Molecular biology and clinical laboratories spin large sets of small capped tubes and must keep them cold while doing so. They need a refrigerated benchtop microcentrifuge for 1.5 and 2 mL tubes that one person can load, start and clean beside other work. We expect to sell 4,000 a year.

The tubes are 10.8 mm across the body and 39 to 40.6 mm long, with a rim of 13 x 1.2 mm. Power comes through an IEC 60320 C14 inlet. IEC 61010-2-020 applies: the lid stays locked until the rotor stands still, and a bursting rotor stays inside. After a power cut the user must still reach the samples. Condensate must be collected and emptied without tilting the machine. The rotor and its cover are wiped with 70% ethanol and autoclaved at 121 °C for 20 minutes.

The maker is a laboratory instrument firm with machining, sheet-metal, brazing and assembly shops. Its regular suppliers cover castings, forgings, extrusions, plastics, rubber, springs, spinnings, stampings, circuit boards and surface treatment.

| Need | Target or limit |
|---|---|
| Tubes per run | at least 40 |
| Force at the tip of every tube | at least 13,000 x g |
| Full rotor to top speed | within 30 s |
| Cooling, 23 °C room | to 4 °C in 15 min, then held at top speed |
| Width; depth (600 mm bench) | 360 mm; 600 mm |
| Height shut; lid open under a shelf | 290 mm; 650 mm |
| Mass; rotor with cover | 35 kg; 2.5 kg |
| Mains | 230 V, at most 650 W |
| Closing the lid | at most 15 N at its front; stays open unaided |
| Locked lid pulled up at its front | holds 200 N |
| Open lid pushed back at its top | withstands 50 N |

The designer's answer:

**What the tubes demand**

The force target applies to the worst tube, the one closest to the axis. I set two staggered rows of 24 bores at 45 degrees, with their rims at radii of 70.5 and 58.5 mm. An inner tube's tip then runs at 58.5 + 37.6 x sin 45 = 85 mm. It needs 11,700 rpm for 13,000 x g. I choose 11,800 rpm, which gives 1.118 x 10⁻⁵ x 8.5 x 11,800² = 13,200 x g. The bores, 11 mm wide and 41.3 mm deep, take the 10.8 mm tubes, at most 40.6 - 1.2 = 39.4 mm long below the rim.

With its cover the rotor weighs about 2.2 kg, or 2.4 kg full. As a disc of 105.5 mm radius it has an inertia of ½ x 2.4 x 0.1055² = 0.013 kg m². At 12,700 rpm it would store 12 kJ, which the drive's 360 W could not supply in 30 s even without losses. At 11,800 rpm, or 1,236 rad/s, it stores about 10 kJ. That energy governs the guard, the brake and the run-up time.

**Fitting a cold chamber and a compressor on a 600 mm bench**

From the axis outward come the rotor (105.5 mm), bowl (113), cooling coil (to 120.5), foam, and a steel guard ring (134 to 137). The compressor, condenser and fan stand behind the chamber. The power supply and drive board lie low, mostly under it.

| Option | At the brief's limits | Verdict |
|---|---|---|
| One row of 40 tubes | 13 mm rims need a 166 mm pitch circle, not 141; scaled up and slowed to the same force, it stores about 1.2 times the energy | rejected |
| Compressor beside the chamber | 274 + 120 = 394 mm wide, limit 360 | rejected |
| Compressor under the chamber | 190 + 157 = 347 mm high, limit 290 | rejected |
| Thermoelectric cooling | at a third of the compressor's efficiency, 3 x 130 + 400 = 790 W, limit 650 | rejected |
| 10 mm guard ring | thickened inward, adds 5.0 kg to 30 kg, limit 35, and leaves none for lid plate and drive | rejected |
| Steel rotor | 2.8 times as dense as aluminium, so over 5 kg, limit 2.5 | rejected |
| Solenoid bolt for the lid | holds the lid but does not draw it down | rejected |

**A rotor that lifts out but cannot slip**

The rotor is forged 7075-T6, hollowed underneath. At 12,700 rpm, 8% over its top speed, spin and shrink fit together would stress it to an estimated 155 MPa, under two fifths of its yield, still to be tested; its fatigue life has to be worked out.

Users remove it often, so a stainless hub takes the wear. The hub is shrunk in 0.046 to 0.070 mm tight. The bore opens by an estimated 0.031 mm at speed, so some grip remains.

The hub sits on a 40 degree cone. A nut tightened to 5 Nm presses it down with about 5 / (0.2 x 0.008) = 3.1 kN, and friction carries the torque. The half angle's tangent, 0.36, exceeds the friction of clean, smooth steel cones, taken as 0.15 to 0.2, so the cone lets go when the nut is undone.

The cover twists onto three spiral grooves in the hub. Its lip seal springs the pins back into pockets.

**Keeping a burst inside**

The 3 mm guard ring is welded to a 3 mm floor and ends 15 mm above the rotor's rim. At the rear, two slots 9 mm wide let out the 6 mm cold pipes and end 1 mm above that rim. Notches for the pipes' 18 mm lagging would reach 2 mm below it, so the lagging narrows to fill the slots. Over each pipe, 9 x 5 mm stays without steel, which the burst test must cover. A hinged and latched steel plate in the lid covers the chamber except for a 31 mm sight hole, but takes only an estimated 400 J. The ring must stop the rest. Each further millimetre of ring adds 0.73 kg. Ring and lid plate must be sized for the burst before the type test, within the 5 kg still free, which the stronger motor and supply share. The ring must thicken inward, into the foam, as the latch's cross shaft passes 1 mm outside it; a heavier plate also needs stronger lid springs. Neither this nor the stronger drive with its compressor pause is in the model below yet, and it cannot be released without both.

**A latch that no pull can turn**

Two hooks on a cross shaft rise through the deck and catch the lid's steel rails. A gear motor turns a crank of 12 mm throw by half a turn, and a link swings the hooks by 2 x asin(12/21) = 70 degrees. At both ends the crank stands on a dead centre, so a pull on the lid puts no torque on the motor. At 200 N on the lid's front, each hook takes 200 x 328 / 290 / 2 = 113 N.

The drive may run only when a lid sensor and a switch pressed by one hook agree. After a power cut, the user removes a plug in the right wall and turns the crank with the 5 mm rotor key. As this also works while the rotor coasts, the plug needs a warning to look through the sight glass first, which the model lacks.

**A lid for one hand**

The lid turns on an 8 mm rod through two steel ears. Its weight gives about 2.5 Nm when shut. Two torsion springs of 3 mm wire exceed this when shut and still press the lid on its stop when open. A push of 50 N on the open lid loads each stop screw with 50 x 328 / 10.5 / 2 = 780 N, so the ears are part of a bulkhead with its own feet under both cheeks.

The chamber seal is a thin lip that rises 1.5 mm above the liner's closed position. It bends instead of being squeezed solid, which keeps the closing force low.

**Pieces and how they are made at 4,000 a year**

| Pieces | Material | Process and what it asks |
|---|---|---|
| Housing, plinth, lid shell, liner | PC-ABS V0 | injection moulding: even walls, draft, slides for side openings |
| Base plate, latch frame, bulkhead, inlet bracket | galvanised steel DX51D | laser and bend: inside radius equal to the gauge |
| Guard ring, guard floor | steel S355 | laser, rolling, welding, then zinc |
| Lid rails and plate; hooks, link | stainless 304 | laser and bend, TIG-welded frame; laser, reamed |
| Bowl; rotor cover | aluminium 3003-H14; 5052-H32 | spinning: generous radii |
| Rotor | aluminium 7075-T6 | forged, turned, drilled, hard anodised, balanced |
| Cover knob | aluminium 6061-T6 | turned from sawn nine-sided stock |
| Hub, rotor nut | stainless 303 | turning; hub seat ground |
| Crank, cross shaft | steel 11SMnPb30 | turning; sawn bar, milled |
| Lid springs | stainless spring steel 301 | wire bending |
| Seals, motor boot | EPDM | rubber moulding: small undercuts |
| Chamber insulation | foam | moulding: draft |

**What we buy**

We buy the 48 V, 450 W brushless motor with its cone shaft, a 130 W propane compressor, the condenser, fan, 500 W supply, latch gear motor, inlet module, sensors, display and encoders. A 20 kJ resistor absorbs the rotor's 10 kJ when braking. Whether a leak of the 25 g of propane could meet a spark from the mains switch must be settled before release.

**Order of assembly**

1. Fit the bulkhead, compressor, supply, drive board, condenser and motor to the base plate.
2. Add guard and foam. Lower in the bowl with its coil bonded on, then braze, evacuate and charge the circuit.
3. Fit the latch, built up in its frame, then the plinth and feet.
4. Lower the housing with its panel over ears and hooks.
5. Hook in the springs, pin the lid frame, and add liner and shell.
6. Fit the rotor and drip tray.

The ears pass through closed slots in the deck, so the lid must come off before the housing in service.

**Check against the brief**

| Target | Verdict |
|---|---|
| 40 tubes | met, 48 |
| 13,000 x g | met, 13,200 at the inner tips |
| 30 s to speed | **missed**: 10 kJ / (48 V x 7.5 A) = 28 s without any losses; about 70 s estimated |
| Cooling | not shown: the heat of air drag has to be set against the compressor's cooling power, then tested |
| Width, depth | met, 320 and 550 mm over screw heads and knobs, limits 360 and 600 |
| Height shut, open | met, 254 and 568 mm, limits 290 and 650 |
| 35 kg; rotor 2.5 kg | 30 kg estimated as drawn, but open until the larger guard, lid plate and drive are sized; rotor met by estimate, 2.2 kg; to be weighed |
| 650 W | met as drawn, 400 + 130 + about 20 = 550 W; to be measured with the stronger drive |
| Closing force, staying open | about 5 N estimated; to be tested |
| 200 N on the locked lid, 50 N on the open lid | to be tested |
| Lid locked until standstill | to be type-tested |
| Burst containment | **missed** until ring and lid plate are sized for it; then to be type-tested |
| Access after a power cut | by key, which must turn the gear motor backwards; to be tested |
| Condensate | open: drain and slide-out tray collect all but a film on the bowl's floor |
| Ethanol, autoclave | to be tested |

The run-up is the main weakness. At an estimated 70 s, air drag and motor losses leave only 10 kJ / 70 s = 140 W of the drive's 360 W to speed up the rotor, and the spare 100 W would bring the time only to about 10 kJ / 240 W = 42 s. The compressor must pause during the run-up, so that its 130 W and the spare 100 W can feed a stronger motor and supply. It must be a kind that restarts against pressure, or cold samples would warm for minutes at top speed. Whether this reaches 30 s has to be worked out, and the pause may still cost cooling time. Stopping takes an estimated 50 s. The bowl's floor is flat, so a film of water must be wiped out until the floor is redrawn with a slope to the drain. The machine cannot recognise a different rotor. Before a second one is offered, rotors need a code and the machine a sensor for it.

design.py (build123d, millimetres) builds the pieces and their assembly, and ends with product, the parts list, where each made piece names the folder of its shop programs. Its other words: bodies: what moves as one, the first standing still; joins: how the copies of a body hold; joints: a tree, each at 0 in the pose drawn; stops: copies that meet at the end of a range; loops: pins that close a linkage; followers: pushed along until they touch; springs: their two ends; order: each copy with the way it comes from, and how far; show: about six seconds of the product at work; beside: lies by the product; tube: a soft hose that may be pinched shut; pushed: stays until it is moved on; bends: pressed aside as the other moves; in_place: wound, tied or threaded where it sits; yearly: how many are made in a year; spec: the ratings, loads, sizes and flows of such a product; harnesses: wires and cables with their ends, holds and runs, cut to length; fills: oil, gas, sand, potting or vacuum in a vessel, not drawn; tolerances: datums, sizes and fits that matter, by piece. Part 1 of 3:

FILE: design.py
"""Refrigerated microcentrifuge with a 48-place rotor. The origin lies on the bench, under the rotor's axis."""
from functools import cache
from math import asin, atan2, cos, degrees, radians, sin, sqrt, tan

from build123d import *


# Housing and plinth
HALF, FRONT, BACK = 159.5, -221, 321
SOLE, SEAM, DECK, TOP = 4, 31, 216, 254
WALL, PLINTH_WALL, DRAFT = 3.5, 3, 1.5
HOUSING_FILLET, PLINTH_FILLET, GUIDE_FILLET, PLUG_FILLET, KNOB_FILLET, LINER_FILLET = 1.5, 1.5, 1, 0.75, 1, 1  # inside corners, about half a wall
CROWN_R, CROWN_Y, HUMP_Y = 3000, 110, 163.5
MOUTH_R, GROOVE_X, KERB_W, KERB_H = 118, 130, 3, 1.5
VENTS, VENT_PITCH, VENT_AT, VENT, VENT_RIBS = 14, 11, (220, 119.5), (160, 6), (195, 245)
SIDE_SCREW_Y, SIDE_SCREW_Z, BACK_SCREW_X = -130, 47, 60
PLUG_D, PLUG_BORE, USB, INLET = 31, 24, (70, 103), (55, 48)
PLUG_LUG = PLUG_BORE / 2 + 1.8  # reach of the bayonet lugs
FEET = [(x, y) for x in (-130, 130) for y in (-170, 290)]
FOOT_H, FOOT_SEAT = 7, 5  # each foot stands in a pocket of the plinth
FOOT_BORE, FOOT_POCKET = 5.8, 25  # room round screw and foot for the plinth's shrinkage
SHUT_OFF = 4  # degrees, where a mould's core shuts on its cavity
DRAIN, PROBE, DRAIN_FLANGE = (85, -35), (-75, -35), (20, 8.2, 6)
TRAY_X, TRAY_L, TRAY_W, TRAY_Z, TRAY_TAB = 46, 100, 80, 7, (13, 28)

# Control panel: x across, y up from its top edge, z outward
PANEL = Plane((0, -189, DECK - 3), (1, 0, 0), (0, -cos(radians(17)), sin(radians(17))))
BLUE_KEYS = [(-90, -22), (-90, -40), (0, -51), (0, -69), (77, -41)]
WHITE_KEYS, OPEN_KEY, START_KEY = [(-71, -51), (-71, -69)], (90, -22), (91, -61)
KEYS = [*BLUE_KEYS, *WHITE_KEYS, OPEN_KEY, START_KEY]
OVERLAY = [(0, -101, 330), (106, -81, 7), (109, -5, 4)]
KEY_D, START_D, KEY_TRAVEL = 14, 20, 0.3
FILM_HOLE, KNOB_Z = 6.4, 0.4  # each encoder shaft passes the foil, and its end holds the knob clear
KNOBS, DISPLAY, WINDOW = [(-37, -63), (37, -63)], (0, -28), (120, 19)
PANEL_POSTS = [(-73, -22), (73, -22), (-92, -66), (68, -70), (-16, -78), (16, -78)]
PANEL_BOARD, PANEL_BOARD_Y, PANEL_BOARD_Z, BOARD_T, FILM = (206, 72), -48, -13.5, 1.6, 0.25
STEM_Z = PANEL_BOARD_Z + 5  # the foil holds each plunger on its 5 mm switch
KEY_FLOAT = 0.5  # a plunger may stand so much higher before its flange meets the housing, or its rim the foil
KEY_FLANGE_Z = -WALL - KEY_FLOAT

# Lid, drawn shut
HINGE = Vector(0, 142, 240)
LID_Z, LID_FRONT, LID_BACK, LID_HALF, LID_WALL = 221, -186, 156, 155, 2.5
LINER_Z, LINER_T, GLASS_Z = 222, 2, 225
RAIL_X, RAIL_W, RAIL_T, RAIL_FRONT, RAIL_BACK = 119, 25, 1.5, LID_FRONT + 10, 151
RAIL_EDGE = [(RAIL_X, RAIL_FRONT), (RAIL_X + 14, RAIL_FRONT), (RAIL_X + RAIL_W, RAIL_FRONT + 7), (RAIL_X + RAIL_W, RAIL_BACK), (RAIL_X, RAIL_BACK)]
RAIL_CHAMFER = 0.4  # where the hand holds the lid
RAIL_SCREWS = [(x, y) for x in (-130, 130) for y in (-84, 120)]
LID_PLATE_L, LID_PLATE_Z = 264, 226
FLANGE_Y, FLANGE_H = 122, 21  # the lid plate's upturned rear edge, which the springs lift
LINER_PEGS, PEG_SLOT = [(-95, -135), (95, -135), (-55, 112), (55, 112)], (5.5, 3.6)
ROD_D, ROD_L, STOP_R, EAR_X = 8, 302, 10.5, 118.5
ROD_END, ROD_CLIP_X, ROD_GROOVE = [(3, ROD_L / 2), (ROD_D / 2, ROD_L / 2 - 3)], RAIL_X + RAIL_T + 0.3, (6, 0.8)  # for DIN 6799
WIRE, COIL_R, COIL_PITCH, COILS, SPRING_LEGS = 3, 6.25, 3.05, 25, (16, 30)  # close-wound
SPRING_SPACER = 12, 8.4, 62
COIL_IN, COIL_OUT, PRELOAD = -45, 15, 40  # degrees, with the lid open
COIL_START, COIL_TURNS = 6, COILS + (COIL_OUT - COIL_IN) / 360  # from the ear inward

# Latch: two hooks on a cross shaft, worked by a crank that rests on its dead centres
SHAFT_Y, SHAFT_Z, SHAFT_D, SHAFT_FLAT, SHAFT_END = -143, 192, 10, 3.5, 125
HOOK_X, CATCH_L = 122.3, 42
TAIL, THROW, CRANK_Z = 21, 12, 127
CRANK_Y, SWING, LINK_L = SHAFT_Y + sqrt(TAIL**2 - THROW**2), 2 * degrees(asin(THROW / TAIL)), SHAFT_Z - CRANK_Z
GEAR_SCREWS = [(CRANK_Y, CRANK_Z + z) for z in (-25, 25)]
LOCK_SWITCH, LOCK_SCREWS = (-159, 176.5), [(-157, 169.5), (-147.5, 169.5)]
SENSOR_X, SENSOR_Z = -60, 201

# Chassis
PLATE, THIN, BASE_T, BASE = 3, 1.5, 4, 27  # sheet gauges and the top of the base plate
UNDER = BASE - BASE_T
FRAME_X, FRAME_Y, BULKHEAD_Y, BULKHEAD_TOP = 121, -168, 159, 192
FRAME_SCREWS = [(x, FRAME_Y - 16) for x in (-95, 0, 95)]
BULKHEAD_SCREWS = [(x, BULKHEAD_Y + 16) for x in (-90, 0, 72)]
CHEEK_W, CHEEK_SCREWS = 34, [(s * (EAR_X - 16), BULKHEAD_Y - 24) for s in (-1, 1)]  # the cheeks stay the hinge against a push on the open lid
BRACKET_X, BRACKET_SCREWS, EARTH_STUDS = 150, [(139, 12), (139, 96)], [(112, 8), (140, 130), (-55, -28)]
POSTS = [(x, y) for x in (-88, 88) for y in (-88, 88)]
MOUNTS = [(58 * cos(radians(a)), 58 * sin(radians(a))) for a in (30, 150, 270)]
DRIVE_BOARD, DRIVE_AT = (156, 86), (0, -117, UNDER + 10)
DRIVE_HOLES = [(x, y) for x in (-73, 0, 73) for y in (-38, 38)]
STANDOFFS = [(DRIVE_AT[0] + x, DRIVE_AT[1] + y) for x, y in DRIVE_HOLES]
SUPPLY, RELAY, RESISTOR, COMPRESSOR, CONDENSER = (0, 108), (80, 15), (-121, -13.5), (-48, 246), (131, 245)
SUPPLY_SCREWS = [(SUPPLY[0] + x, SUPPLY[1] + y) for x in (-55, 55) for y in (-32, 32)]
RELAY_SCREWS = [(RELAY[0], RELAY[1] + y) for y in (-20, 20)]
RESISTOR_SCREWS = [(RESISTOR[0] + x, RESISTOR[1] + y) for x in (-18.5, 18.5) for y in (-29, 29)]
COMPRESSOR_SCREWS = [(COMPRESSOR[0] + x, COMPRESSOR[1] + y) for x in (-68, 68) for y in (-51, 51)]
CONDENSER_SCREWS = [(CONDENSER[0] + x, CONDENSER[1] + y) for x in (-11, 11) for y in (-56, 56)]
RESISTOR_L, COMPRESSOR_FOOT, FAN_Z, SHAKE_SENSOR = 98, 12, 115, Vector(42, 0, 70)
FAN_SCREWS = [(CONDENSER[1] + y, FAN_Z + z) for y in (-52.5, 52.5) for z in (-52.5, 52.5)]  # 120 mm fan pattern
TIE_MOUNTS, FRAME_TIES = [(-85, 10), (-122, -95), (101, -12), (130, -30), (107, 85)], [(-25, 45, 0), (-85, 65, 0), (-100, 140, 90)]
GROMMETS = [(52, 85), (85, 85)]  # x and z in the bulkhead

# Mains switch in the inlet module: x along the rocker's pivot, y up, z outward
ROCKER_X, ROCKER_TILT = -17, 8
POLES, CELL_W, FULCRUM, BLADE_TILT = (-3.5, 3.5), 5, 13.5, 12  # each pole's blade tips either way on a terminal behind the pivot
BLADE_L, BLADE_W, BLADE_T, BLADE_EARS, CONTACT_Y = 17, 4, 0.6, (2.95, 5), 7.5
SLEEVE_D, SLEEVE_L, PLUNGER_D, PLUNGER_L, ROCKER_PIVOT = 4.6, 10.5, 3, 6.5, (2, 16)
ROCKER_SPRING_D, ROCKER_WIRE, ROCKER_FREE, ROCKER_RATE = 2.8, 0.4, 8.2, 2.3
PLUNGER_TIP = (FULCRUM * cos(radians(BLADE_TILT)) - BLADE_T - PLUNGER_D / 2) / cos(radians(ROCKER_TILT + BLADE_TILT)) + PLUNGER_D / 2
ROCKER_FITTED = PLUNGER_TIP - PLUNGER_L
SLEEVES = [Pos(x, 0, 0) * Rot(180 + ROCKER_TILT, 0, 0) for x in POLES]
BLADES = [Pos(x, 0, -FULCRUM) * Rot(-BLADE_TILT, 0, 0) for x in POLES]

# Chamber and cooling circuit
BOWL_R, BOWL_T, BOWL_FLOOR, BOWL_TOP, BOWL_HOLE = 113, 1.5, 122, 211, 34
SKIRT_Z, BOOT_SLOT = BOWL_TOP - 8, (BOWL_FLOOR - BOWL_T + 0.25, BOWL_FLOOR - 0.25)  # where seal and boot grip the bowl
SEAL_R, SEAL_TOP, LIP_R = 126.5, DECK + 1.5, 114  # the seal's lip rises inward from its rim
LIP_Z, LIP_T = LINER_Z + 1.6, 0.9  # its tip, which the shut lid bends down
GUARD_R, GUARD_Z, GUARD_TOP, MOTOR_HOLE = 134, 100, 211, 46
GUARD_SLOT = 9  # width of the two slots for the cold pipes, one to each side of the seam
PIPE_D, PIPE_WALL, PIPE_BEND, RISER_X, PIPE_Z, JOINT_Y, JOINT_Z = 6, 1, 14, 45, 203, 171, 170
SUCTION, STUB_Z, SOCKET_Z, LAGGING_D = (34, 282), 135, 145, 18
INLET_LEG = [(RISER_X, JOINT_Y, PIPE_Z), (RISER_X, JOINT_Y, JOINT_Z)]
SUCTION_LEG = [(-RISER_X, SUCTION[1], PIPE_Z), (*SUCTION, PIPE_Z), (*SUCTION, SOCKET_Z)]
EVAPORATOR = dict(radius=BOWL_R + BOWL_T + PIPE_D / 2, pitch=6.5, turns=5, z=131)
CAPILLARY, CAPILLARY_D, CAPILLARY_WALL, CAPILLARY_LEG = dict(radius=12, pitch=2.4, turns=12, z=122), 2, 0.7, 12
DRIER = (RISER_X - 2 * CAPILLARY_LEG, JOINT_Y)
HOT_LOOP = [(45, 258), (-22, 258), (-22, 192), (CONDENSER[0], 192)]  # lets the compressor sway on its feet
HOT_GAS = [(*HOT_LOOP[0], SOCKET_Z), *((x, y, 235) for x, y in HOT_LOOP), (*HOT_LOOP[-1], 200)]

# Rotor
PLACES, ROWS, TILT, SEAT_Z = 24, (70.5, 58.5), 45, 112  # the seat cone rises from SEAT_Z on the axis
BORE_D, BORE_L, LEAD_IN, TUBE_RISE = 11, 38, 0.5, 0.24  # hole for 1.5 and 2 mL tubes
HUB_TOP, HUB_R, RIM_R, RIM_Z, RIM_CHAMFER, WEB_TOP = 195, 13, 85, 196, 0.5, 160
CONE_Z, NUT_Z, WEB_Z = 139, 164, 153
GROOVE_LEAD, GROOVE_D, LOCK_Z = 18, 4.2, 189
ROTOR_UNDER = [(80, 137.5), (64.5, WEB_Z), (14, WEB_Z)]
ROTOR_OUTSIDE = [(88, 137.5), (105.5, 155), (105.5, 161), (RIM_R, 181.5), (RIM_R, RIM_Z - RIM_CHAMFER), (RIM_R - RIM_CHAMFER, RIM_Z)]
LEDGE_R, LEDGE_Z = 82.5, 191  # seat of the lid's seal, which the rim backs at speed
ROTOR_INSIDE = [(LEDGE_R + RIM_CHAMFER, RIM_Z), (LEDGE_R, RIM_Z - RIM_CHAMFER), (LEDGE_R, LEDGE_Z), (LEDGE_Z - SEAT_Z, LEDGE_Z),
                (WEB_TOP - SEAT_Z, WEB_TOP), (14.5, WEB_TOP), (14, WEB_TOP - 0.5)]
HUB_SEAT_R = (28 + 0.07) / 2  # 0.046 to 0.07 over the bore, which grows 0.031 at speed; it goes chilled into the warmed rotor
PILOT_R = HUB_R - 0.02  # centres the rotor lid
HUB_LOWER = [(10.5, CONE_Z), (11, CONE_Z + 0.5), (11, 143), (13.5, 143), (13.95, 144), (13.95, WEB_Z), (HUB_SEAT_R, WEB_Z + 0.5), (HUB_SEAT_R, WEB_TOP), (17, WEB_TOP)]
HUB_UPPER = [(17, WEB_TOP + 3), (PILOT_R, WEB_TOP + 3), (PILOT_R, HUB_TOP - 1.2), (HUB_R - 0.5, HUB_TOP)]
HUB_CONE, HUB_BORE, CLIP_Z = [(9, CONE_Z), (5, CONE_Z + 11)], 17, 186.5  # a cone of 40 degrees, which lets go by itself
NUT = [(8.3, 0), (8.3, 12), (6, 12), (6, 30), (5.5, 30.5)]
LINK_PIN = [(4.5, 5.2), (4.5, 3.7), (2.95, 3.7), (2.95, 0), (2.5, 0)]
RIVET_D = 6.2  # countersink into which each link pin is riveted
CRANK = [(17, 0), (17, -PLATE), (8, -PLATE), (8, -12.5), (7.5, -13)]
COVER = [(16, 185), (30, 185), (66, 195), (80.5, 195)]  # top face of the rotor lid
COVER_UNDER = COVER[0][1] - 1
COVER_KNOB, KNOB_FLATS = [(16.03, 176), (16.03, 185), (22, 185), (22, 199), (19.5, 199), (19.5, 204)], 40
KNOB_HOLLOW = [(17, 204), (17, 198), (HUB_R, 198), (HUB_R, COVER_KNOB[0][1])]
O_RING_Z, O_RING_GROOVE = 179, (28.4, 2)  # seals the knob on the hub
HEX, HEX_MOUTH = 5.1, 6.6  # socket for the 5 mm rotor key, ISO 2936

CUT, KEEP = Mode.SUBTRACT, Mode.INTERSECT
X, Y, Z = Vector(1, 0, 0), Vector(0, 1, 0), Vector(0, 0, 1)


# Features, each added to the part that is being built

def outline(points):
    """A closed sketch through (x, y) or (x, y, corner radius)."""
    with BuildSketch() as sketch:
        Polygon(*[p[:2] for p in points], align=None)
        for x, y, radius in (p for p in points if len(p) == 3):
            fillet(sketch.vertices().sort_by_distance((x, y, 0))[0], radius)
    return sketch.face()


def both_sides(half):
    return half + [(-p[0], *p[1:]) for p in half[::-1] if p[0]]


def prism(plane, points, length, mode=Mode.ADD):
    extrude(plane * outline(points), length, dir=plane.z_dir, mode=mode)


def revolved(points, mode=Mode.ADD, at=Location()):
    add(at * Solid.revolve(Plane.XZ * outline(points), 360, Axis.Z), mode=mode)


def block(x, y, z, mode=Mode.ADD):
    add(Solid.make_box(*(abs(b - a) for a, b in (x, y, z)), Plane((min(x), min(y), min(z)))), mode=mode)


def rods(places, d, length, mode=Mode.ADD, along=Z, end_d=None):
    """Cylinders, or cones that end at end_d."""
    planes = [Plane(Vector(p), z_dir=along) for p in places]
    add([Solid.make_cone(d / 2, end_d / 2, length, p) if end_d else Solid.make_cylinder(d / 2, length, p) for p in planes], mode=mode)


def countersink(at, along, d, bore):
    rods([at], d, (d - bore) / 2, CUT, along, bore)


def level(points, z):
    return [(x, y, z) for x, y in points]


def angle_section(u, v, leg_u, leg_v, t):
    """A bent angle with its outer corner at (u, v), signed legs and an inside radius of t."""
    a, b = u + t * leg_u / abs(leg_u), v + t * leg_v / abs(leg_v)
    return [(u, v, 2 * t), (u + leg_u, v), (u + leg_u, b), (a, b, t), (a, v + leg_v), (u, v + leg_v)]


def channel_section(half, y, leg):
    inner = y + PLATE * leg / abs(leg)
    return both_sides([(half, y, 2 * PLATE), (half, y + leg), (half - PLATE, y + leg), (half - PLATE, inner, PLATE)])


def make_ring(outer, bore, length):
    with BuildPart() as ring:
        rods([(0, 0)], outer, length)
        if bore:
            rods([(0, 0)], bore, length, CUT)
    return ring.part


def make_round(profile):
    with BuildPart() as part:
        revolved(profile)
    return part.part


def on_axis(profile):
    return [(0, profile[0][1]), *profile, (0, profile[-1][1])]


# Housing

def lean(z):
    return (z - SEAM) * tan(radians(DRAFT))


def on_wall(y, z, side=1):
    return Plane((side * (HALF - lean(z)), y, z), Y * side, (side, 0, tan(radians(DRAFT))))


SEAT_DEPTH = lean(SIDE_SCREW_Z) + 1.2
WALL_SCREWS = [*(Plane((s * (HALF - SEAT_DEPTH), SIDE_SCREW_Y, SIDE_SCREW_Z), z_dir=X * s) for s in (-1, 1)),
               *(Plane((s * BACK_SCREW_X, BACK - SEAT_DEPTH, SIDE_SCREW_Z), z_dir=Y) for s in (-1, 1))]
PLUGS = [on_wall(CRANK_Y, CRANK_Z), on_wall(*USB)]


def plan(z, inset, nose=0):
    """The outline seen from above, set in all round, and at the front by nose more."""
    front = FRONT + nose
    with BuildSketch(Plane.XY.offset(z)) as sketch:
        add(outline(both_sides([(0, front - 1.5, 1400), (HALF - 32, front + 4.5, 60), (HALF, front + 27, 28), (HALF, BACK, 20)])))
        if inset:
            offset(amount=-inset)
    return sketch.sketch


def ball(centre, radius):
    return Pos(centre) * Rot(0, 90, 0) * Rot(0, 0, 90) * Solid.make_sphere(radius, angle1=-90)


def crown(inset):
    return ball((0, CROWN_Y, TOP - CROWN_R), CROWN_R - inset)


@cache
def housing_body(inset):
    with BuildPart() as body:
        loft([plan(z, lean(z) + inset, 15 * ((z - SEAM) / (DECK - SEAM)) ** 4) for z in (SEAM, 90, 150, 205, 260)])
        add(crown(inset), mode=KEEP)
        fillet(body.faces().sort_by(Axis.Z)[-1].edges(), max(5 - inset, 2.5))
        prism(Plane.YZ.offset(-200), [(-250, DECK - inset), (HUMP_Y + inset - 1, DECK - inset), (HUMP_Y + inset, 270), (-250, 270)], 400, CUT)
        prism(Plane(PANEL.from_local_coords((0, 20, 0)), X, -PANEL.y_dir),  # the scoop that holds the panel
              both_sides([(116 + 0.4 * inset, -inset, 12 + inset), (156 + 1.4 * inset, 40)]), 150, CUT)
        deck = body.faces().filter_by(Plane.XY).sort_by(Axis.Z)[-1]
        if not inset:
            fillet([e for e in deck.edges() if e.center().Y < HUMP_Y - 5], 2.5)
        fillet(body.edges().sort_by_distance((0, HUMP_Y, DECK))[0], HOUSING_FILLET + inset)  # the foot of the hump
        if inset:
            fillet([e for e in body.edges().filter_by_position(Axis.Z, DECK - 45, DECK) if e.center().Y < HUMP_Y - 5], HOUSING_FILLET)
    return body.part


@cache
def side_openings(side):
    """What one side slide of the mould forms."""
    with BuildPart() as steel:
        with BuildSketch(Plane.YZ.offset(side * 145)):
            with Locations(VENT_AT), GridLocations(0, VENT_PITCH, 1, VENTS):
                SlotOverall(*VENT)
        extrude(amount=side * 60)
        for y in VENT_RIBS:
            prism(on_wall(y, SEAM, side).offset(-1.2), both_sides([(2, 0), (2, 180)]), -20, CUT)
        screw_seat(WALL_SCREWS[side > 0])
        if side > 0:
            block((145, 205), (INLET[0] - 31, INLET[0] + 31), (SEAM, INLET[1] + 16))
            for plug in PLUGS:
                with BuildSketch(plug.offset(-6)):
                    Circle(PLUG_BORE / 2)
                    Rectangle(7, PLUG_BORE + 4.6)  # bayonet notches
                extrude(amount=50, dir=X)
                with BuildSketch(plug.offset(-2.3)):
                    Circle(PLUG_D / 2 + 0.3)
                extrude(amount=46, dir=X)
    return steel.part


def screw_seat(seat):
    rods([seat.offset(-5).origin], 4.5, 6, along=seat.z_dir)
    rods([seat.origin], 11, 45, along=seat.z_dir)


@cache
def back_openings():
    with BuildPart() as steel:
        for seat in WALL_SCREWS[2:]:
            screw_seat(seat)
    return steel.part


def panel_holes():
    with BuildSketch() as holes:
        for key in KEYS:
            with Locations(key):
                Circle((START_D if key == START_KEY else KEY_D) / 2 + 0.2)
        with Locations(*KNOBS):
            Circle(6)
        with Locations(DISPLAY):
            RectangleRounded(*WINDOW, 0.8)
    return holes.sketch


@cache
def panel_openings():
    # They flare behind the overlay, so that a level slide draws from them
    with BuildPart() as steel:
        for hole in [*panel_holes().wires(), *(Pos(post) * Wire.make_circle(1.7) for post in PANEL_POSTS)]:
            add(Solid.make_loft([Pos(0, 0, -WALL - 0.1) * hole, Pos(0, -0.7, 1) * hole.offset_2d(0.8)]))
        rods(level(PANEL_POSTS, -2.46), 2, 3.46, end_d=8.92)  # ISO 10642 M3
    return PANEL * steel.part


def style_grooves(low, high):
    """The two vee grooves in the front, from one (y, z) of their root to another."""
    for x in (-GROOVE_X, GROOVE_X):
        vee = Pos(x, *low) * outline([(0, 0), (-3, -4), (3, -4)])
        add(Solid.extrude(vee, Vector(0, *high) - Vector(0, *low)), mode=CUT)


def make_housing():
    with BuildPart() as housing:
        add(housing_body(0))
        add(housing_body(WALL), mode=CUT)
        extrude(deck_slots(DECK, KERB_W), KERB_H, taper=20)  # kerbs, which keep spills out of the slots
        add([side_openings(-1), side_openings(1), back_openings(), panel_openings(), deck_openings()], mode=CUT)
        style_grooves((FRONT + 9, SEAM - 1), (FRONT + 14.2, 165))
    return housing.part


def deck_slots(z, margin=0):
    """For the hooks and the hinge ears."""
    with BuildSketch(Plane.XY.offset(z)) as slots:
        for x, y, width, length in ((HOOK_X + PLATE / 2, SHAFT_Y + CATCH_L / 2 - 1, 4.6, CATCH_L), (EAR_X - PLATE / 2, HINGE.Y - 5, 5.5, 31)):
            with Locations((-x, y), (x, y)):
                RectangleRounded(width + 2 * margin, length + 2 * margin, 1 + margin)
    return slots.sketch


@cache
def deck_openings():
    with BuildPart() as steel:
        rods([(0, 0, DECK - WALL)], 2 * MOUTH_R, WALL)
        extrude(deck_slots(DECK - WALL), WALL + KERB_H, taper=-1)
    return steel.part


def arch(plane, centre, chord, rise, inset):
    radius = chord**2 / (8 * rise) + rise / 2
    return Solid.make_cylinder(radius + inset, 800, plane.offset(-400).shift_origin(plane.offset(-400).from_local_coords((centre, SOLE + rise - radius))))


@cache
def plinth_body(inset):
    with BuildPart() as body:
        loft([plan(SOLE + inset, 5 + 0.8 * inset), plan(SEAM, inset)])
        if not inset:
            fillet(body.faces().sort_by(Axis.Z)[0].edges(), 4)
        add([arch(Plane.XZ, 0, 200, 8, inset), arch(Plane.YZ, 50, 390, 10, inset)], mode=CUT)
        if inset:
            fillet(body.faces().filter_by(lambda face: face.normal_at().Z < -0.9).edges(), PLINTH_FILLET + PLINTH_WALL - inset)
    return body.part


@cache
def air_slots():
    with BuildPart() as steel:
        for x in range(-90, 91, 10):
            top = SOLE + 12.5 - x * x / 1250
            prism(Plane.XZ.offset(180), [(x - 4, 0), (x + 4, 0), (x + 2, top, 1.8), (x - 2, top, 1.8)], 45)
    return steel.part


def rail_windows():
    """The core reaches through these to form the lips of the tray rails."""
    with BuildPart() as steel:
        with BuildSketch(Plane((TRAY_X + TRAY_L / 2, DRAIN[1], TRAY_Z))), GridLocations(0, TRAY_W + 4.6, 1, 2):
            Rectangle(TRAY_L, 4.2)
        extrude(amount=14, taper=-SHUT_OFF)
    return steel.part


def make_plinth():
    with BuildPart() as plinth:
        add(plinth_body(0))
        for s in (-1, 1):  # tray rails
            rail = [(0.5, TRAY_Z), (0.5, TRAY_Z - 2), (6.5, TRAY_Z - 2), (7.2, 15.5), (4.3, 15.5), (4.3, TRAY_Z)]
            prism(Plane.YZ.offset(TRAY_X - 2), [(DRAIN[1] + s * (TRAY_W / 2 + y), z) for y, z in rail], TRAY_L - 4)
            fillet([e for e in plinth.edges(Select.NEW) if abs(e.center().Y - DRAIN[1]) > TRAY_W / 2 + 6.5], GUIDE_FILLET)
            stop = [(TRAY_X, TRAY_Z - 2), (TRAY_X, 15.5), (TRAY_X - 2.4, 15.5), (TRAY_X - 2, TRAY_Z - 2)]
            prism(Plane.XZ.offset(-DRAIN[1] - s * (TRAY_W / 2 + 5)), stop, s * 25)
        add(plinth_body(PLINTH_WALL), mode=CUT)
        r, floor, pad = FOOT_POCKET / 2, SOLE + PLINTH_WALL, FOOT_H + PLINTH_WALL
        for foot in FEET:  # a screw boss on the roof of each pocket
            revolved(on_axis([(r + 5, SOLE + 1), (r + 5, floor), (r + 3, floor, PLINTH_FILLET), (r + 2, pad, PLINTH_FILLET), (5.9, pad, PLINTH_FILLET), (5.5, UNDER)]), at=Pos(foot))
            revolved(on_axis([(r + 0.2, SOLE), (r, FOOT_H, PLINTH_FILLET)]), CUT, Pos(foot))
        rods(level(FEET, FOOT_H), FOOT_BORE, UNDER - FOOT_H, CUT, end_d=FOOT_BORE + 0.7)
        rods([DRAIN], 12, 20, CUT)
        add(rail_windows(), mode=CUT)
        for s in (-1, 1):  # detents for the tray
            x, y = TRAY_X + TRAY_L / 2, DRAIN[1] + s * TRAY_W / 2
            prism(Plane.XY.offset(TRAY_Z), [(x, y + s * 4.6), (x + 2, y + s * 3.4, 1), (x + 4, y + s * 4.6)], 3)
        add(air_slots(), mode=CUT)
        style_grooves((FRONT + 14.5, SOLE - 1), (FRONT + 8.8, SEAM + 1))
    return plinth.part


def make_tray():
    with BuildPart() as tray:
        with BuildSketch():
            RectangleRounded(TRAY_L, TRAY_W + 6.4, 3)
            RectangleRounded(TRAY_L + 2 * TRAY_TAB[0], TRAY_TAB[1], 2)  # a pull tab at each end: it works either way round
            with GridLocations(0, TRAY_W + 3.2, 1, 2):
                Circle(2.5)  # nubs, each on a strip that a slot frees to spring
            with GridLocations(0, TRAY_W + 2.8, 1, 2):
                SlotOverall(23, 1.2, mode=CUT)
        extrude(amount=1.5)
        with BuildSketch():
            RectangleRounded(TRAY_L - 2, TRAY_W, 5)
        extrude(amount=-6, taper=3)
        with BuildSketch(), GridLocations(0, TRAY_TAB[1] - 2, 1, 2):  # cheeks by which the tabs are pinched
            SlotOverall(TRAY_L + 2 * TRAY_TAB[0] - 4, 1.4)
        extrude(amount=-4, taper=1)
        with BuildSketch(Plane.XY.offset(1.5)):
            RectangleRounded(TRAY_L - 5, TRAY_W - 3, 3.5)
        extrude(amount=-6, taper=3, mode=CUT)
        fillet([edge for floor in tray.faces().filter_by(Plane.XY).sort_by(Axis.Z)[:2] for edge in floor.edges()], 1.5)
    return tray.part


def make_plug():
    with BuildPart() as plug:
        revolved([(0, 0), (PLUG_D / 2, 0), (PLUG_D / 2, -1.5), (PLUG_BORE / 2 - 0.1, -1.5, PLUG_FILLET), (PLUG_BORE / 2 - 0.15, -5), (10.5, -5), (10.4, -1.5), (0, -1.5)])
        for s in (-1, 1):
            block((s * 11, s * PLUG_LUG), (-3, 3), (-5, -WALL))  # bayonet lugs
        block((-11, 11), (-2.4, 2.4), (-3.8, -1.5))
        floors = plug.faces().filter_by(Plane.XY).filter_by_position(Axis.Z, -2, -1).sort_by(SortBy.AREA)[:2]
        fillet(floors.edges(), PLUG_FILLET)
        rods([(0, -1.2, 21.5)], 48, 2.4, CUT, Y)  # coin slot
    return plug.part


# Controls

def make_overlay():
    # One closed foil over the display and the keys, which lie flat in it without a rim
    with BuildPart() as overlay:
        prism(Plane.XY, both_sides(OVERLAY), FILM)
        rods(KNOBS, FILM_HOLE, FILM, CUT)
    return overlay.part


def make_overlay_spacer():  # the foil's adhesive backing, which leaves keys and window free
    with BuildPart() as spacer:
        prism(Plane.XY, both_sides(OVERLAY), FILM)
        extrude(panel_holes(), FILM, mode=CUT)
    return spacer.part


def make_key(d=KEY_D):
    """The plunger behind a key of the foil."""
    r = d / 2
    with BuildPart() as key:
        revolved([(0, FILM), (1, FILM), (r - 0.05, FILM - KEY_FLOAT, 0.5), (r, KEY_FLANGE_Z), (r + 1.2, KEY_FLANGE_Z), (r + 1.2, KEY_FLANGE_Z - 1), (r - 1.2, KEY_FLANGE_Z - 1),
                  (r - 1.3, -1.5 - KEY_FLOAT, 0.4), (1.1, -1.5, 0.4), (1, STEM_Z), (0, STEM_Z)])  # flange and stem
    return key.part


def make_start_key():
    return make_key(START_D)


def make_knob():
    with BuildPart() as knob:
        revolved([(0, 18), (10.5, 17.6), (11, 17.2), (14.6, 16.6, 1.2), (15.5, 1), (13.5, 1), (12.7, 15.2, KNOB_FILLET), (4.8, 15.6, KNOB_FILLET), (4.6, 3), (0, 3)])
        with BuildSketch(Plane.XY.offset(3)):  # 6 mm D shaft
            Circle(3.2)
            with Locations((0, 3.2)):
                Rectangle(6, 3, mode=CUT)
        extrude(amount=12.6, taper=0.55, mode=CUT)
        with Locations((0, 0, 10)), PolarLocations(2, 6, 30):  # ribs that grip the shaft
            Box(4, 1, 11.2)
        add(Pos(0, 0, 3) * make_d_shaft(12.6, 12.6, 1.485, 5.97), mode=CUT)
        prism(Plane.YZ.offset(-5), both_sides([(0.7, 3), (0.5, 13)]), 10, CUT)  # slit that the clip closes
        for a in range(15, 360, 30):  # grip flutes
            add(Rot(0, 0, a) * Solid.make_cylinder(0.9, 19, Plane((16.1, 0, 0), z_dir=(-0.08, 0, 1))), mode=CUT)
    return knob.part


def make_panel_board():
    with BuildPart() as board:
        with BuildSketch():
            RectangleRounded(*PANEL_BOARD, 2)
            with Locations(*[(x, y - PANEL_BOARD_Y) for x, y in PANEL_POSTS]):
                Circle(1.6, mode=CUT)
            with Locations(*[(x, y - PANEL_BOARD_Y) for x, y in KNOBS]), GridLocations(0, 11.2, 1, 2):
                SlotOverall(2.8, 1.5, mode=CUT)  # for the encoders' lugs
        extrude(amount=BOARD_T)
    return board.part


def make_drive_board():
    with BuildPart() as board:
        with BuildSketch():
            RectangleRounded(*DRIVE_BOARD, 2)
            with Locations(*DRIVE_HOLES):
                Circle(1.6, mode=CUT)
        extrude(amount=BOARD_T)
    return board.part


# Lid

@cache
def lid_body(inset):
    def section(z, side, nose):
        front, half = LID_FRONT + nose + inset, LID_HALF - side - inset
        return Pos(0, 0, z) * outline(both_sides([(0, front - 1, 2000), (half, front + 4, 27 - inset), (half, 200 - inset)]))

    with BuildPart() as body:
        loft([section(LID_Z, 0, 0), section(260, 2, 12)])
        add(crown(inset), mode=KEEP)
        fillet([e for e in body.faces().sort_by(Axis.Z)[-1].edges() if e.center().Y < 190], 5 - inset)
        add(ball((0, -CROWN_Y, TOP + CROWN_R - 9), CROWN_R + inset), mode=CUT)  # the shallow dish
    return body.part


def behind_lid():
    with BuildPart() as room:
        prism(Plane.YZ.offset(-200), [(RAIL_BACK, LID_Z - 6), (LID_BACK + 1, 258), (220, 258), (220, LID_Z - 6)], 400)
    return room.part


def make_lid_shell():
    with BuildPart() as shell:
        bosses = level(RAIL_SCREWS, LID_Z + RAIL_T)
        rods(bosses, 8.4, 35, end_d=9.1)
        rods(bosses, 3.4, 35, CUT, end_d=2.7)
        add(lid_body(LID_WALL / 2), mode=KEEP)
        add(lid_body(0) - lid_body(LID_WALL))
        revolved([(0, GLASS_Z + 3), (12.8, GLASS_Z + 3), (17, 246), (0, 246)])  # funnel down to the sight glass
        revolved([(0, GLASS_Z + 3), (10.5, GLASS_Z + 3), (14.3, 245), (24, 253), (0, 253)], CUT)
        add(behind_lid(), mode=CUT)
    return shell.part


LINER_RING = [(105, LINER_Z), (103, LINER_Z, LINER_FILLET), (98, 204, 2), (93, 204, 3), (70, 219, 6), (14, 219), (11.5, GLASS_Z - 1.5, LINER_FILLET), (10, GLASS_Z - 1.5)]
LINER_HOLLOW = [(15.2, 221, LINER_FILLET), (70.6, 221), (93.6, 206, LINER_FILLET), (96.5, 206, LINER_FILLET)]
LINER_SIDE = [(LID_FRONT + 6, LINER_Z + 3), (-157, LINER_Z), (128, LINER_Z), (RAIL_BACK + 1, LINER_Z + 7)]


def make_lid_liner():
    with BuildPart() as liner:
        prism(Plane.YZ.offset(-RAIL_X), LINER_SIDE + [(y, z + LINER_T) for y, z in LINER_SIDE[::-1]], 2 * RAIL_X)
        prism(Plane.XY.offset(LID_Z), both_sides([(0, LID_FRONT + 5), (RAIL_X - 1, LID_FRONT + 8.5), (RAIL_X - 1, 119), (107, 119), (107, RAIL_BACK + 0.5, 10)]), 20, KEEP)
        rods([(0, 0, LID_Z)], 2 * LINER_RING[0][0], 5, CUT)
        revolved([*LINER_RING, (10, GLASS_Z), (13.1, GLASS_Z), (13.1, GLASS_Z + 2), (14.8, GLASS_Z + 2), *LINER_HOLLOW,
                  (101.5, LINER_Z + LINER_T, LINER_FILLET + LINER_T), (LINER_RING[0][0], LINER_Z + LINER_T)])
        rods(level(LINER_PEGS, LINER_Z + LINER_T), 3.25, 6, end_d=3.13)
        rib = both_sides([(0.6, LINER_Z + LINER_T), (0.5, LID_PLATE_Z)])  # ribs that bear on the plate
        revolved([(BOWL_R + r, z) for r, z in rib])
        prism(Plane.YZ.offset(-90), [(LINER_PEGS[0][1] + y, z) for y, z in rib], 180)
    return liner.part


def make_lid_plate():  # closes the guard from above
    with BuildPart() as plate:
        prism(Plane.YZ.offset(-RAIL_X), angle_section(FLANGE_Y, 0, -LID_PLATE_L, FLANGE_H, RAIL_T), 2 * RAIL_X)
        eye = (OPEN.inverse() * Pos(spring_seats(1)[1])).position
        rods([(x, FLANGE_Y, eye.Z - LID_PLATE_Z) for x in (-eye.X, eye.X)], WIRE + 0.8, RAIL_T, CUT, -Y)
        rods([(0, 0)], 31, RAIL_T, CUT)
        with BuildSketch():  # radial slots keep the liner centred, however it shrinks
            for x, y in LINER_PEGS:
                with Locations((x, y)):
                    SlotOverall(*PEG_SLOT, rotation=degrees(atan2(y, x)))
        extrude(amount=RAIL_T, mode=CUT)
    return plate.part


def make_lid_foam():
    return make_round([(17, 221), *LINER_HOLLOW[1:], (102, LID_PLATE_Z), (16.5, LID_PLATE_Z)])


def make_hinge_rod():
    with BuildPart() as rod:
        revolved(on_axis(ROD_END + [(r, -z) for r, z in ROD_END[::-1]]))
        for z in (ROD_CLIP_X, -ROD_CLIP_X - ROD_GROOVE[1]):
            add(Pos(0, 0, z) * make_ring(ROD_D + 2, *ROD_GROOVE), mode=CUT)
    return rod.part


def make_sight_glass():
    return make_ring(26, 0, 3)


def spring_seats(side):
    """Where a spring's two ends cross the ear and the lid plate's flange, with the lid open."""
    leg = (HINGE.Y - FLANGE_Y + RAIL_T / 2 - COIL_R * sin(radians(COIL_OUT))) / cos(radians(COIL_OUT))
    ends = (EAR_X - 1, -SPRING_LEGS[0], COIL_IN), (EAR_X - PLATE - COIL_START - COIL_PITCH * COIL_TURNS, leg, COIL_OUT)
    return [HINGE + Vector(side * x, COIL_R, length).rotate(Axis.X, angle) for x, length, angle in ends]


def bent_rail():
    with BuildPart() as rail:
        prism(Plane.XZ.offset(-RAIL_BACK), angle_section(RAIL_X, LID_Z, RAIL_W, 27, RAIL_T), RAIL_BACK - RAIL_FRONT)
        prism(Plane.YZ.offset(RAIL_X), [(-190, 232), (95, 248), (95, 260), (-190, 260)], RAIL_T, CUT)
        prism(Plane.XY.offset(LID_Z), RAIL_EDGE, 30, KEEP)
        block((RAIL_X, RAIL_X + 10), (SHAFT_Y, SHAFT_Y + CATCH_L), (LID_Z, LID_Z + 4), CUT)  # latch window
        rods(level(RAIL_SCREWS[2:], LID_Z), 4.5, RAIL_T, CUT)
        with BuildSketch(Plane(HINGE + X * RAIL_X, Y, X)):  # pivot and stop slot
            Circle(ROD_D / 2 + 0.15)
            SlotArc(Edge.make_circle(STOP_R, start_angle=172, end_angle=268.9), 7.4)
        extrude(amount=RAIL_T, mode=CUT)
    return rail.part


def make_right_rail():
    with BuildPart() as rail:
        prism(Plane.XY.offset(LID_Z), RAIL_EDGE, 30)
        chamfer(rail.faces().sort_by(Axis.Z)[0].edges(), RAIL_CHAMFER)
        add(bent_rail(), mode=KEEP)
    return rail.part


def make_left_rail():
    return make_right_rail().mirror(Plane.YZ)


# Bent tube and wire

def bent_path(points, radius):
    with BuildLine() as path:
        FilletPolyline(*points, radius=radius)
    return list(path.edges())


def coil_path(lead, tail, bend, radius, pitch, turns, z, start=90):
    """A helix about Z. Each end runs on level for its first number, then by the steps that follow."""
    helix = Pos(0, 0, z) * Rot(0, 0, start) * Edge.make_helix(pitch, pitch * turns, radius)
    ends = []
    for at, (length, *steps) in enumerate((lead, tail)):
        points = [helix @ at, helix @ at + Z.cross(helix @ at) / radius * length * (2 * at - 1)]
        for step in steps:
            points.append(Vector(*(old if new is None else new for old, new in zip(points[-1], step))))
        ends.append(bent_path(points, bend) if steps else [Edge.make_line(*points)])
    count = round(2 * turns)
    return Wire([*ends[0], *(helix.trim(k / count, (k + 1) / count) for k in range(count)), *ends[1]])


def swept(path, d, wall=0):
    with BuildPart() as tube:
        with BuildSketch(Plane(path @ 0, z_dir=path % 0)):
            Circle(d / 2)
            if wall:
                Circle(d / 2 - wall, mode=CUT)
        sweep(path=path)
    return tube.part


def evaporator_path():
    riser = [RISER_X, (None, None, PIPE_Z)]
    return coil_path(riser + INLET_LEG, riser + SUCTION_LEG, PIPE_BEND, **EVAPORATOR)


def capillary_path():
    return coil_path((CAPILLARY_LEG, (None, None, 102)), (CAPILLARY_LEG, (None, None, JOINT_Z)), 8, **CAPILLARY, start=270)


def spring_path():
    """Along Z from the ear's inner face."""
    return coil_path((SPRING_LEGS[0], (None, None, -PLATE)), (SPRING_LEGS[1],), 2 * WIRE, COIL_R, COIL_PITCH, COIL_TURNS, COIL_START, COIL_IN)


def make_evaporator():
    return swept(evaporator_path(), PIPE_D, PIPE_WALL)


def make_capillary():
    return swept(capillary_path(), CAPILLARY_D, CAPILLARY_WALL)


def make_hot_gas_line():
    return swept(Wire(bent_path(HOT_GAS, PIPE_BEND)), PIPE_D, PIPE_WALL)


def make_lagging(leg, fitting, low):
    """Covers a cold pipe from the chamber's foam to below its brazed joint."""
    riser = (leg[0][0], EVAPORATOR["radius"])
    with BuildPart() as lagging:
        add(swept(Wire(bent_path([(*riser, PIPE_Z), *leg[:-1], (*leg[-1][:2], low)], PIPE_BEND)), LAGGING_D))
        add(swept(Wire(bent_path([(*riser, JOINT_Z), (*riser, PIPE_Z), *leg], PIPE_BEND)), PIPE_D), mode=CUT)
        rods([(0, 0)], 2 * GUARD_R + 0.4, TOP, CUT)
        add(Pos(0, 0, GUARD_Z) * make_guard_ring(), mode=CUT)  # it narrows to fill the ring's slot
        rods([leg[-1]], 8, 8, CUT)
        add(fitting, mode=CUT)
    return lagging.solids().sort_by(SortBy.VOLUME)[-1]


def make_left_spring():
    return swept(spring_path(), WIRE)


def make_right_spring():
    return make_left_spring().mirror(Plane.XY)


def make_spring_spacer():
    return make_ring(*SPRING_SPACER)

# Chassis

def make_base_plate():
    side, back = HALF - lean(53) - WALL, BACK - lean(53) - WALL  # outer faces of the four tabs
    with BuildPart() as base:
        prism(Plane.XY.offset(UNDER), both_sides([(118, -203, 10), (side - 2 * BASE_T, -183, 10), (side - 2 * BASE_T, back - 2 * BASE_T, 10)]), BASE_T)
        for s in (-1, 1):
            prism(Plane.XZ.offset(-SIDE_SCREW_Y - 12), angle_section(s * side, UNDER, -s * 10, 30, BASE_T), 24)
            prism(Plane.YZ.offset(s * BACK_SCREW_X - 12), angle_section(back, UNDER, -10, 30, BASE_T), 24)
        for seat in WALL_SCREWS:
            rods([seat.origin], 4, 8, CUT, -seat.z_dir)
        for d, places in ((4, FEET + FRAME_SCREWS + BULKHEAD_SCREWS + CHEEK_SCREWS + BRACKET_SCREWS + RELAY_SCREWS + RESISTOR_SCREWS + EARTH_STUDS),
                          (4.2, STANDOFFS), (4.5, SUPPLY_SCREWS + CONDENSER_SCREWS), (6.6, POSTS + MOUNTS + COMPRESSOR_SCREWS), (12, [DRAIN]), (88, [(0, 0)])):
            rods(level(places, UNDER), d, BASE_T, CUT)
        with BuildSketch(Plane.XY.offset(UNDER).rotated((0, 0, 30))):  # turned by 30 degrees, the motor comes out below with its mounts
            for x, y in MOUNTS:
                SlotCenterPoint((x / 2, y / 2), (x, y), 23)
        extrude(amount=BASE_T, mode=CUT)
    return base.part


def make_latch_frame():
    with BuildPart() as frame:
        prism(Plane.XY.offset(88), channel_section(FRAME_X, FRAME_Y, 68), 120)
        prism(Plane.YZ.offset(2 * PLATE - FRAME_X), angle_section(FRAME_Y + PLATE, BASE, -27, 70, PLATE), 2 * FRAME_X - 4 * PLATE)
        prism(Plane.XZ.offset(-FRAME_Y), both_sides([(80, 55, 10), (80, 170, 10)]), -PLATE, CUT)
        rods([(-FRAME_X, SHAFT_Y, SHAFT_Z)], SHAFT_D + 2, 2 * FRAME_X, CUT, X)
        rods([(FRAME_X, CRANK_Y, CRANK_Z)], 36, PLATE, CUT, -X)
        rods([(FRAME_X, *p) for p in GEAR_SCREWS], 3.4, PLATE, CUT, -X)
        rods([(FRAME_X, *p) for p in GEAR_SCREWS], 6.72, 1.66, CUT, -X, 3.4)  # ISO 10642 M3
        rods([(-FRAME_X, *p) for p in LOCK_SCREWS], 2, PLATE, CUT, X)
        rods([(SENSOR_X + x, FRAME_Y, SENSOR_Z) for x in (-7, 7)], 2, PLATE, CUT, Y)
        rods(level(FRAME_SCREWS, BASE), 4.5, PLATE, CUT)
    return frame.part


def make_bulkhead():
    y, z, front = HINGE.Y, HINGE.Z, BULKHEAD_Y - CHEEK_W
    with BuildPart() as frame:
        prism(Plane.XY.offset(BASE + 3 * PLATE), channel_section(EAR_X, BULKHEAD_Y, -CHEEK_W), z)
        prism(Plane.YZ.offset(-EAR_X), [(front, BASE), (170, BASE), (170, BULKHEAD_TOP), (y + 7.5, BULKHEAD_TOP), (y + 7.5, z + 7.5, 7.5), (front, z + 7.5, 5)], 2 * EAR_X, KEEP)
        prism(Plane.YZ.offset(2 * PLATE - EAR_X), angle_section(BULKHEAD_Y - PLATE, BASE, 27, 100, PLATE), 2 * EAR_X - 4 * PLATE)
        for s in (-1, 1):
            prism(Plane.XZ.offset(2 * PLATE - BULKHEAD_Y), angle_section(s * EAR_X, BASE, -s * 24, 30, PLATE), CHEEK_W - 2 * PLATE)
        for d, (_, u, v) in ((ROD_D + 0.2, Vector()), (4.1, Y * -STOP_R), (WIRE + 0.2, spring_seats(1)[0] - HINGE)):
            rods([(-EAR_X, y + u, z + v)], d, 2 * EAR_X, CUT, X)
        rods([(x, BULKHEAD_Y, h) for x, h in GROMMETS], 22, PLATE, CUT, -Y)
        rods(level(BULKHEAD_SCREWS + CHEEK_SCREWS, BASE), 4.5, PLATE, CUT)
        with BuildSketch(Plane.XZ.offset(-BULKHEAD_Y)), Locations((-35, 70)), GridLocations(22, 0, 6, 1):  # the fan's air for the drive
            SlotOverall(48, 14, rotation=90)
        extrude(amount=PLATE, mode=CUT)
    return frame.part


def make_inlet_bracket():
    with BuildPart() as bracket:
        prism(Plane.XZ.offset(-INLET[0] - 50), angle_section(BRACKET_X, BASE, -18, 90, THIN), 100)
        with BuildSketch(Plane.YZ.offset(BRACKET_X)):
            with Locations(INLET):
                Rectangle(54, 27.5)  # IEC 60320 C14 inlet module
            with Locations(USB):
                Rectangle(15, 15)
        extrude(amount=-THIN, mode=CUT)
        rods(level(BRACKET_SCREWS, BASE), 4.5, THIN, CUT)
    return bracket.part


def make_guard_floor():
    with BuildPart() as floor:
        rods([(0, 0)], 2 * GUARD_R + 14, PLATE)
        prism(Plane.XY, both_sides([(80, 0), (80, BULKHEAD_Y - PLATE - 2, 5)]), PLATE)  # roof over the power supply
        for d, places in ((2 * MOTOR_HOLE, [(0, 0)]), (6.6, POSTS), (12, [DRAIN, PROBE])):
            rods(places, d, PLATE, CUT)
    return floor.part


def make_guard_ring():
    with BuildPart() as ring:
        add(make_ring(2 * (GUARD_R + PLATE), 2 * GUARD_R, GUARD_TOP - GUARD_Z))
        for s in (-1, 1):
            block((s * RISER_X - GUARD_SLOT / 2, s * RISER_X + GUARD_SLOT / 2), (GUARD_R - 20, GUARD_R + PLATE), (PIPE_Z - PIPE_D - GUARD_Z, GUARD_TOP), CUT)
    return ring.part


# Chamber

BOWL = [(BOWL_HOLE, BOWL_FLOOR), (BOWL_R, BOWL_FLOOR, 9), (BOWL_R, BOWL_TOP, 4.5), (121, BOWL_TOP)]


def make_bowl():
    r, low, high = BOWL_R + BOWL_T, BOWL_FLOOR - BOWL_T, BOWL_TOP - BOWL_T
    with BuildPart() as bowl:
        revolved([*BOWL, (121, high), (r, high, 3), (r, low, 10.5), (BOWL_HOLE, low)])
        rods(level([DRAIN, PROBE], low), 8.1, BOWL_T, CUT)
    return bowl.part


def pipe_notches():
    """Tongues of the core, which form the cold pipes' ways out of the foam."""
    with BuildPart() as steel:
        with BuildSketch(Plane((0, GUARD_R - 6, PIPE_Z - PIPE_D))), GridLocations(2 * RISER_X, 0, 2, 1):
            Rectangle(8, 18)
        extrude(amount=16, taper=-SHUT_OFF)
    return steel.part


def make_insulation():
    r, floor, top = EVAPORATOR["radius"], BOWL_FLOOR - BOWL_T, BOWL_TOP - BOWL_T
    with BuildPart() as foam:
        revolved([(MOTOR_HOLE, GUARD_Z), (GUARD_R - 1, GUARD_Z), (GUARD_R + 0.2, top), (r + 3.6, top), (r + 2.6, floor, 6), (MOTOR_HOLE + 0.5, floor)])
        with BuildSketch(Plane((0, r - 16, EVAPORATOR["z"] - 4))):  # room for the risers
            RectangleRounded(2 * RISER_X + 8, 40, 4)
        extrude(amount=85, taper=-0.6, mode=CUT)
        add(pipe_notches(), mode=CUT)
        rods(level([DRAIN, PROBE], GUARD_Z), 8.1, 25, CUT, end_d=8.6)
        rods([(*DRAIN, floor)], DRAIN_FLANGE[0] + 1.5, DRAIN_FLANGE[2] + 0.5, CUT, -Z, DRAIN_FLANGE[0] + 1)
        rods(level(POSTS, GUARD_Z), 12, 4, CUT, end_d=11)
    return foam.part


def make_chamber_seal():
    with BuildPart() as seal:
        revolved([(110.8, SKIRT_Z), (BOWL_R + 0.9, SKIRT_Z, 0.5), (BOWL_R, BOWL_TOP - 5), (BOWL_R, BOWL_TOP - 0.3, 4.4), (121, BOWL_TOP - 0.3), (121, DECK - WALL), (MOUTH_R, DECK - WALL),
                  (MOUTH_R, DECK), (SEAL_R, DECK), (SEAL_R - 0.5, SEAL_TOP + 1, 1), (LIP_R, LIP_Z, 0.4),
                  (LIP_R - 0.4, LIP_Z - LIP_T, 0.4), (SEAL_R - 1.5, SEAL_TOP, 0.5), (110, SEAL_TOP, 2), (110, BOWL_TOP - 5)])  # one lip in the bowl, one under the lid
    return seal.part


def make_motor_boot():
    low, high = BOOT_SLOT
    with BuildPart() as boot:
        revolved([(19, 125), (19, 131), (29, 131, 3), (33, BOWL_FLOOR + 2), (38, BOWL_FLOOR + 1.5), (38, high), (BOWL_HOLE + 0.4, high), (BOWL_HOLE + 0.4, low),
                  (36.5, low, 0.4), (36, low - 1.8), (32, low - 1.8), (31.5, BOWL_FLOOR + 1.5), (28, 129.5, 1.5), (21.8, 129.5), (21.6, 125)])
    return boot.part


def make_drain_pipe():
    return make_ring(8, 6, BOWL_FLOOR - 10)


def make_drain_flange():
    return make_ring(*DRAIN_FLANGE)


# Latch

def make_hook():
    """Drawn locked: x is the product's y."""
    catch = LID_Z + RAIL_T - SHAFT_Z
    with BuildPart() as hook:
        prism(Plane.XY, [(-10, catch + 0.8, 0.6), (-6, catch), (2, catch, 1.5), (2, 14, 6), (-9, 7, 6), (-21, -14.5, 2.5), (-11, -14.5, 2), (-7, -9, 3), (7, -9, 6),
                         (26, 10, 6), (14, catch + 6, 8), (-1, catch + 7.5, 8), (-10, catch + 3.5, 1)], PLATE)
        with BuildSketch():
            Circle(SHAFT_D / 2 + 0.05)
            with Locations((0, SHAFT_FLAT + 2.05)):
                Rectangle(12, 4, mode=CUT)
            with Locations((CRANK_Y - SHAFT_Y, THROW)):
                Circle(2.5)
        extrude(amount=PLATE, mode=CUT)
        countersink((CRANK_Y - SHAFT_Y, THROW), Z, RIVET_D, 5)
    return hook.part


def make_cross_shaft():
    with BuildPart() as shaft:
        rods([(-SHAFT_END, 0, 0)], SHAFT_D, 2 * SHAFT_END, along=X)
        for s in (-1, 1):
            block((s * HOOK_X, s * SHAFT_END), (-5, 5), (SHAFT_FLAT, 5), CUT)
            rods([(s * SHAFT_END, 0, 0)], 4, 10.5, CUT, X * -s)
            rods([(s * SHAFT_END, 0, 0)], 3.3, 13.5, CUT, X * -s)
    return shaft.part


def make_link():
    with BuildPart() as link:
        with BuildSketch():
            SlotCenterToCenter(LINK_L, 13, rotation=90)
            with GridLocations(0, LINK_L, 1, 2):
                Circle(3, mode=CUT)
        extrude(amount=PLATE)
    return link.part


def make_link_pin():
    return make_round(on_axis([*LINK_PIN, (2.5, RIVET_D / 2 - 2.5 - PLATE), (RIVET_D / 2, -PLATE)]))


def make_crank():
    with BuildPart() as crank:
        revolved(on_axis(CRANK))
        rods([(0, 0, -13)], 6, 8, CUT)
        with BuildSketch():  # socket for the rotor key: the emergency release
            RegularPolygon(HEX / 2, 6, major_radius=False)
        extrude(amount=-5, mode=CUT)
        countersink((0, 0), -Z, HEX_MOUTH, 4)
        rods([(0, -THROW, -PLATE)], 5, PLATE, CUT)
        countersink((0, -THROW, -PLATE), Z, RIVET_D, 5)
        rods([(0, 0, -9)], 3, 8, CUT, X)
    return crank.part


# Rotor

SEATS = [Rot(0, 0, (k + row / 2) * 360 / PLACES) * Pos(r, 0, r + SEAT_Z) * Rot(0, -TILT, 0) for row, r in enumerate(ROWS) for k in range(PLACES)]


def make_rotor():
    # The forging goes out to be solution-treated, quenched and aged to T6 before it is turned
    bore = make_round([(0, -BORE_L - 0.3 * BORE_D), (BORE_D / 2, -BORE_L), (BORE_D / 2, -LEAD_IN), (BORE_D / 2 + 2 * LEAD_IN, LEAD_IN), (0, LEAD_IN)])
    with BuildPart() as rotor:
        revolved(ROTOR_UNDER[::-1] + ROTOR_OUTSIDE + ROTOR_INSIDE)
        add([seat * bore for seat in SEATS], mode=CUT)
    return rotor.part
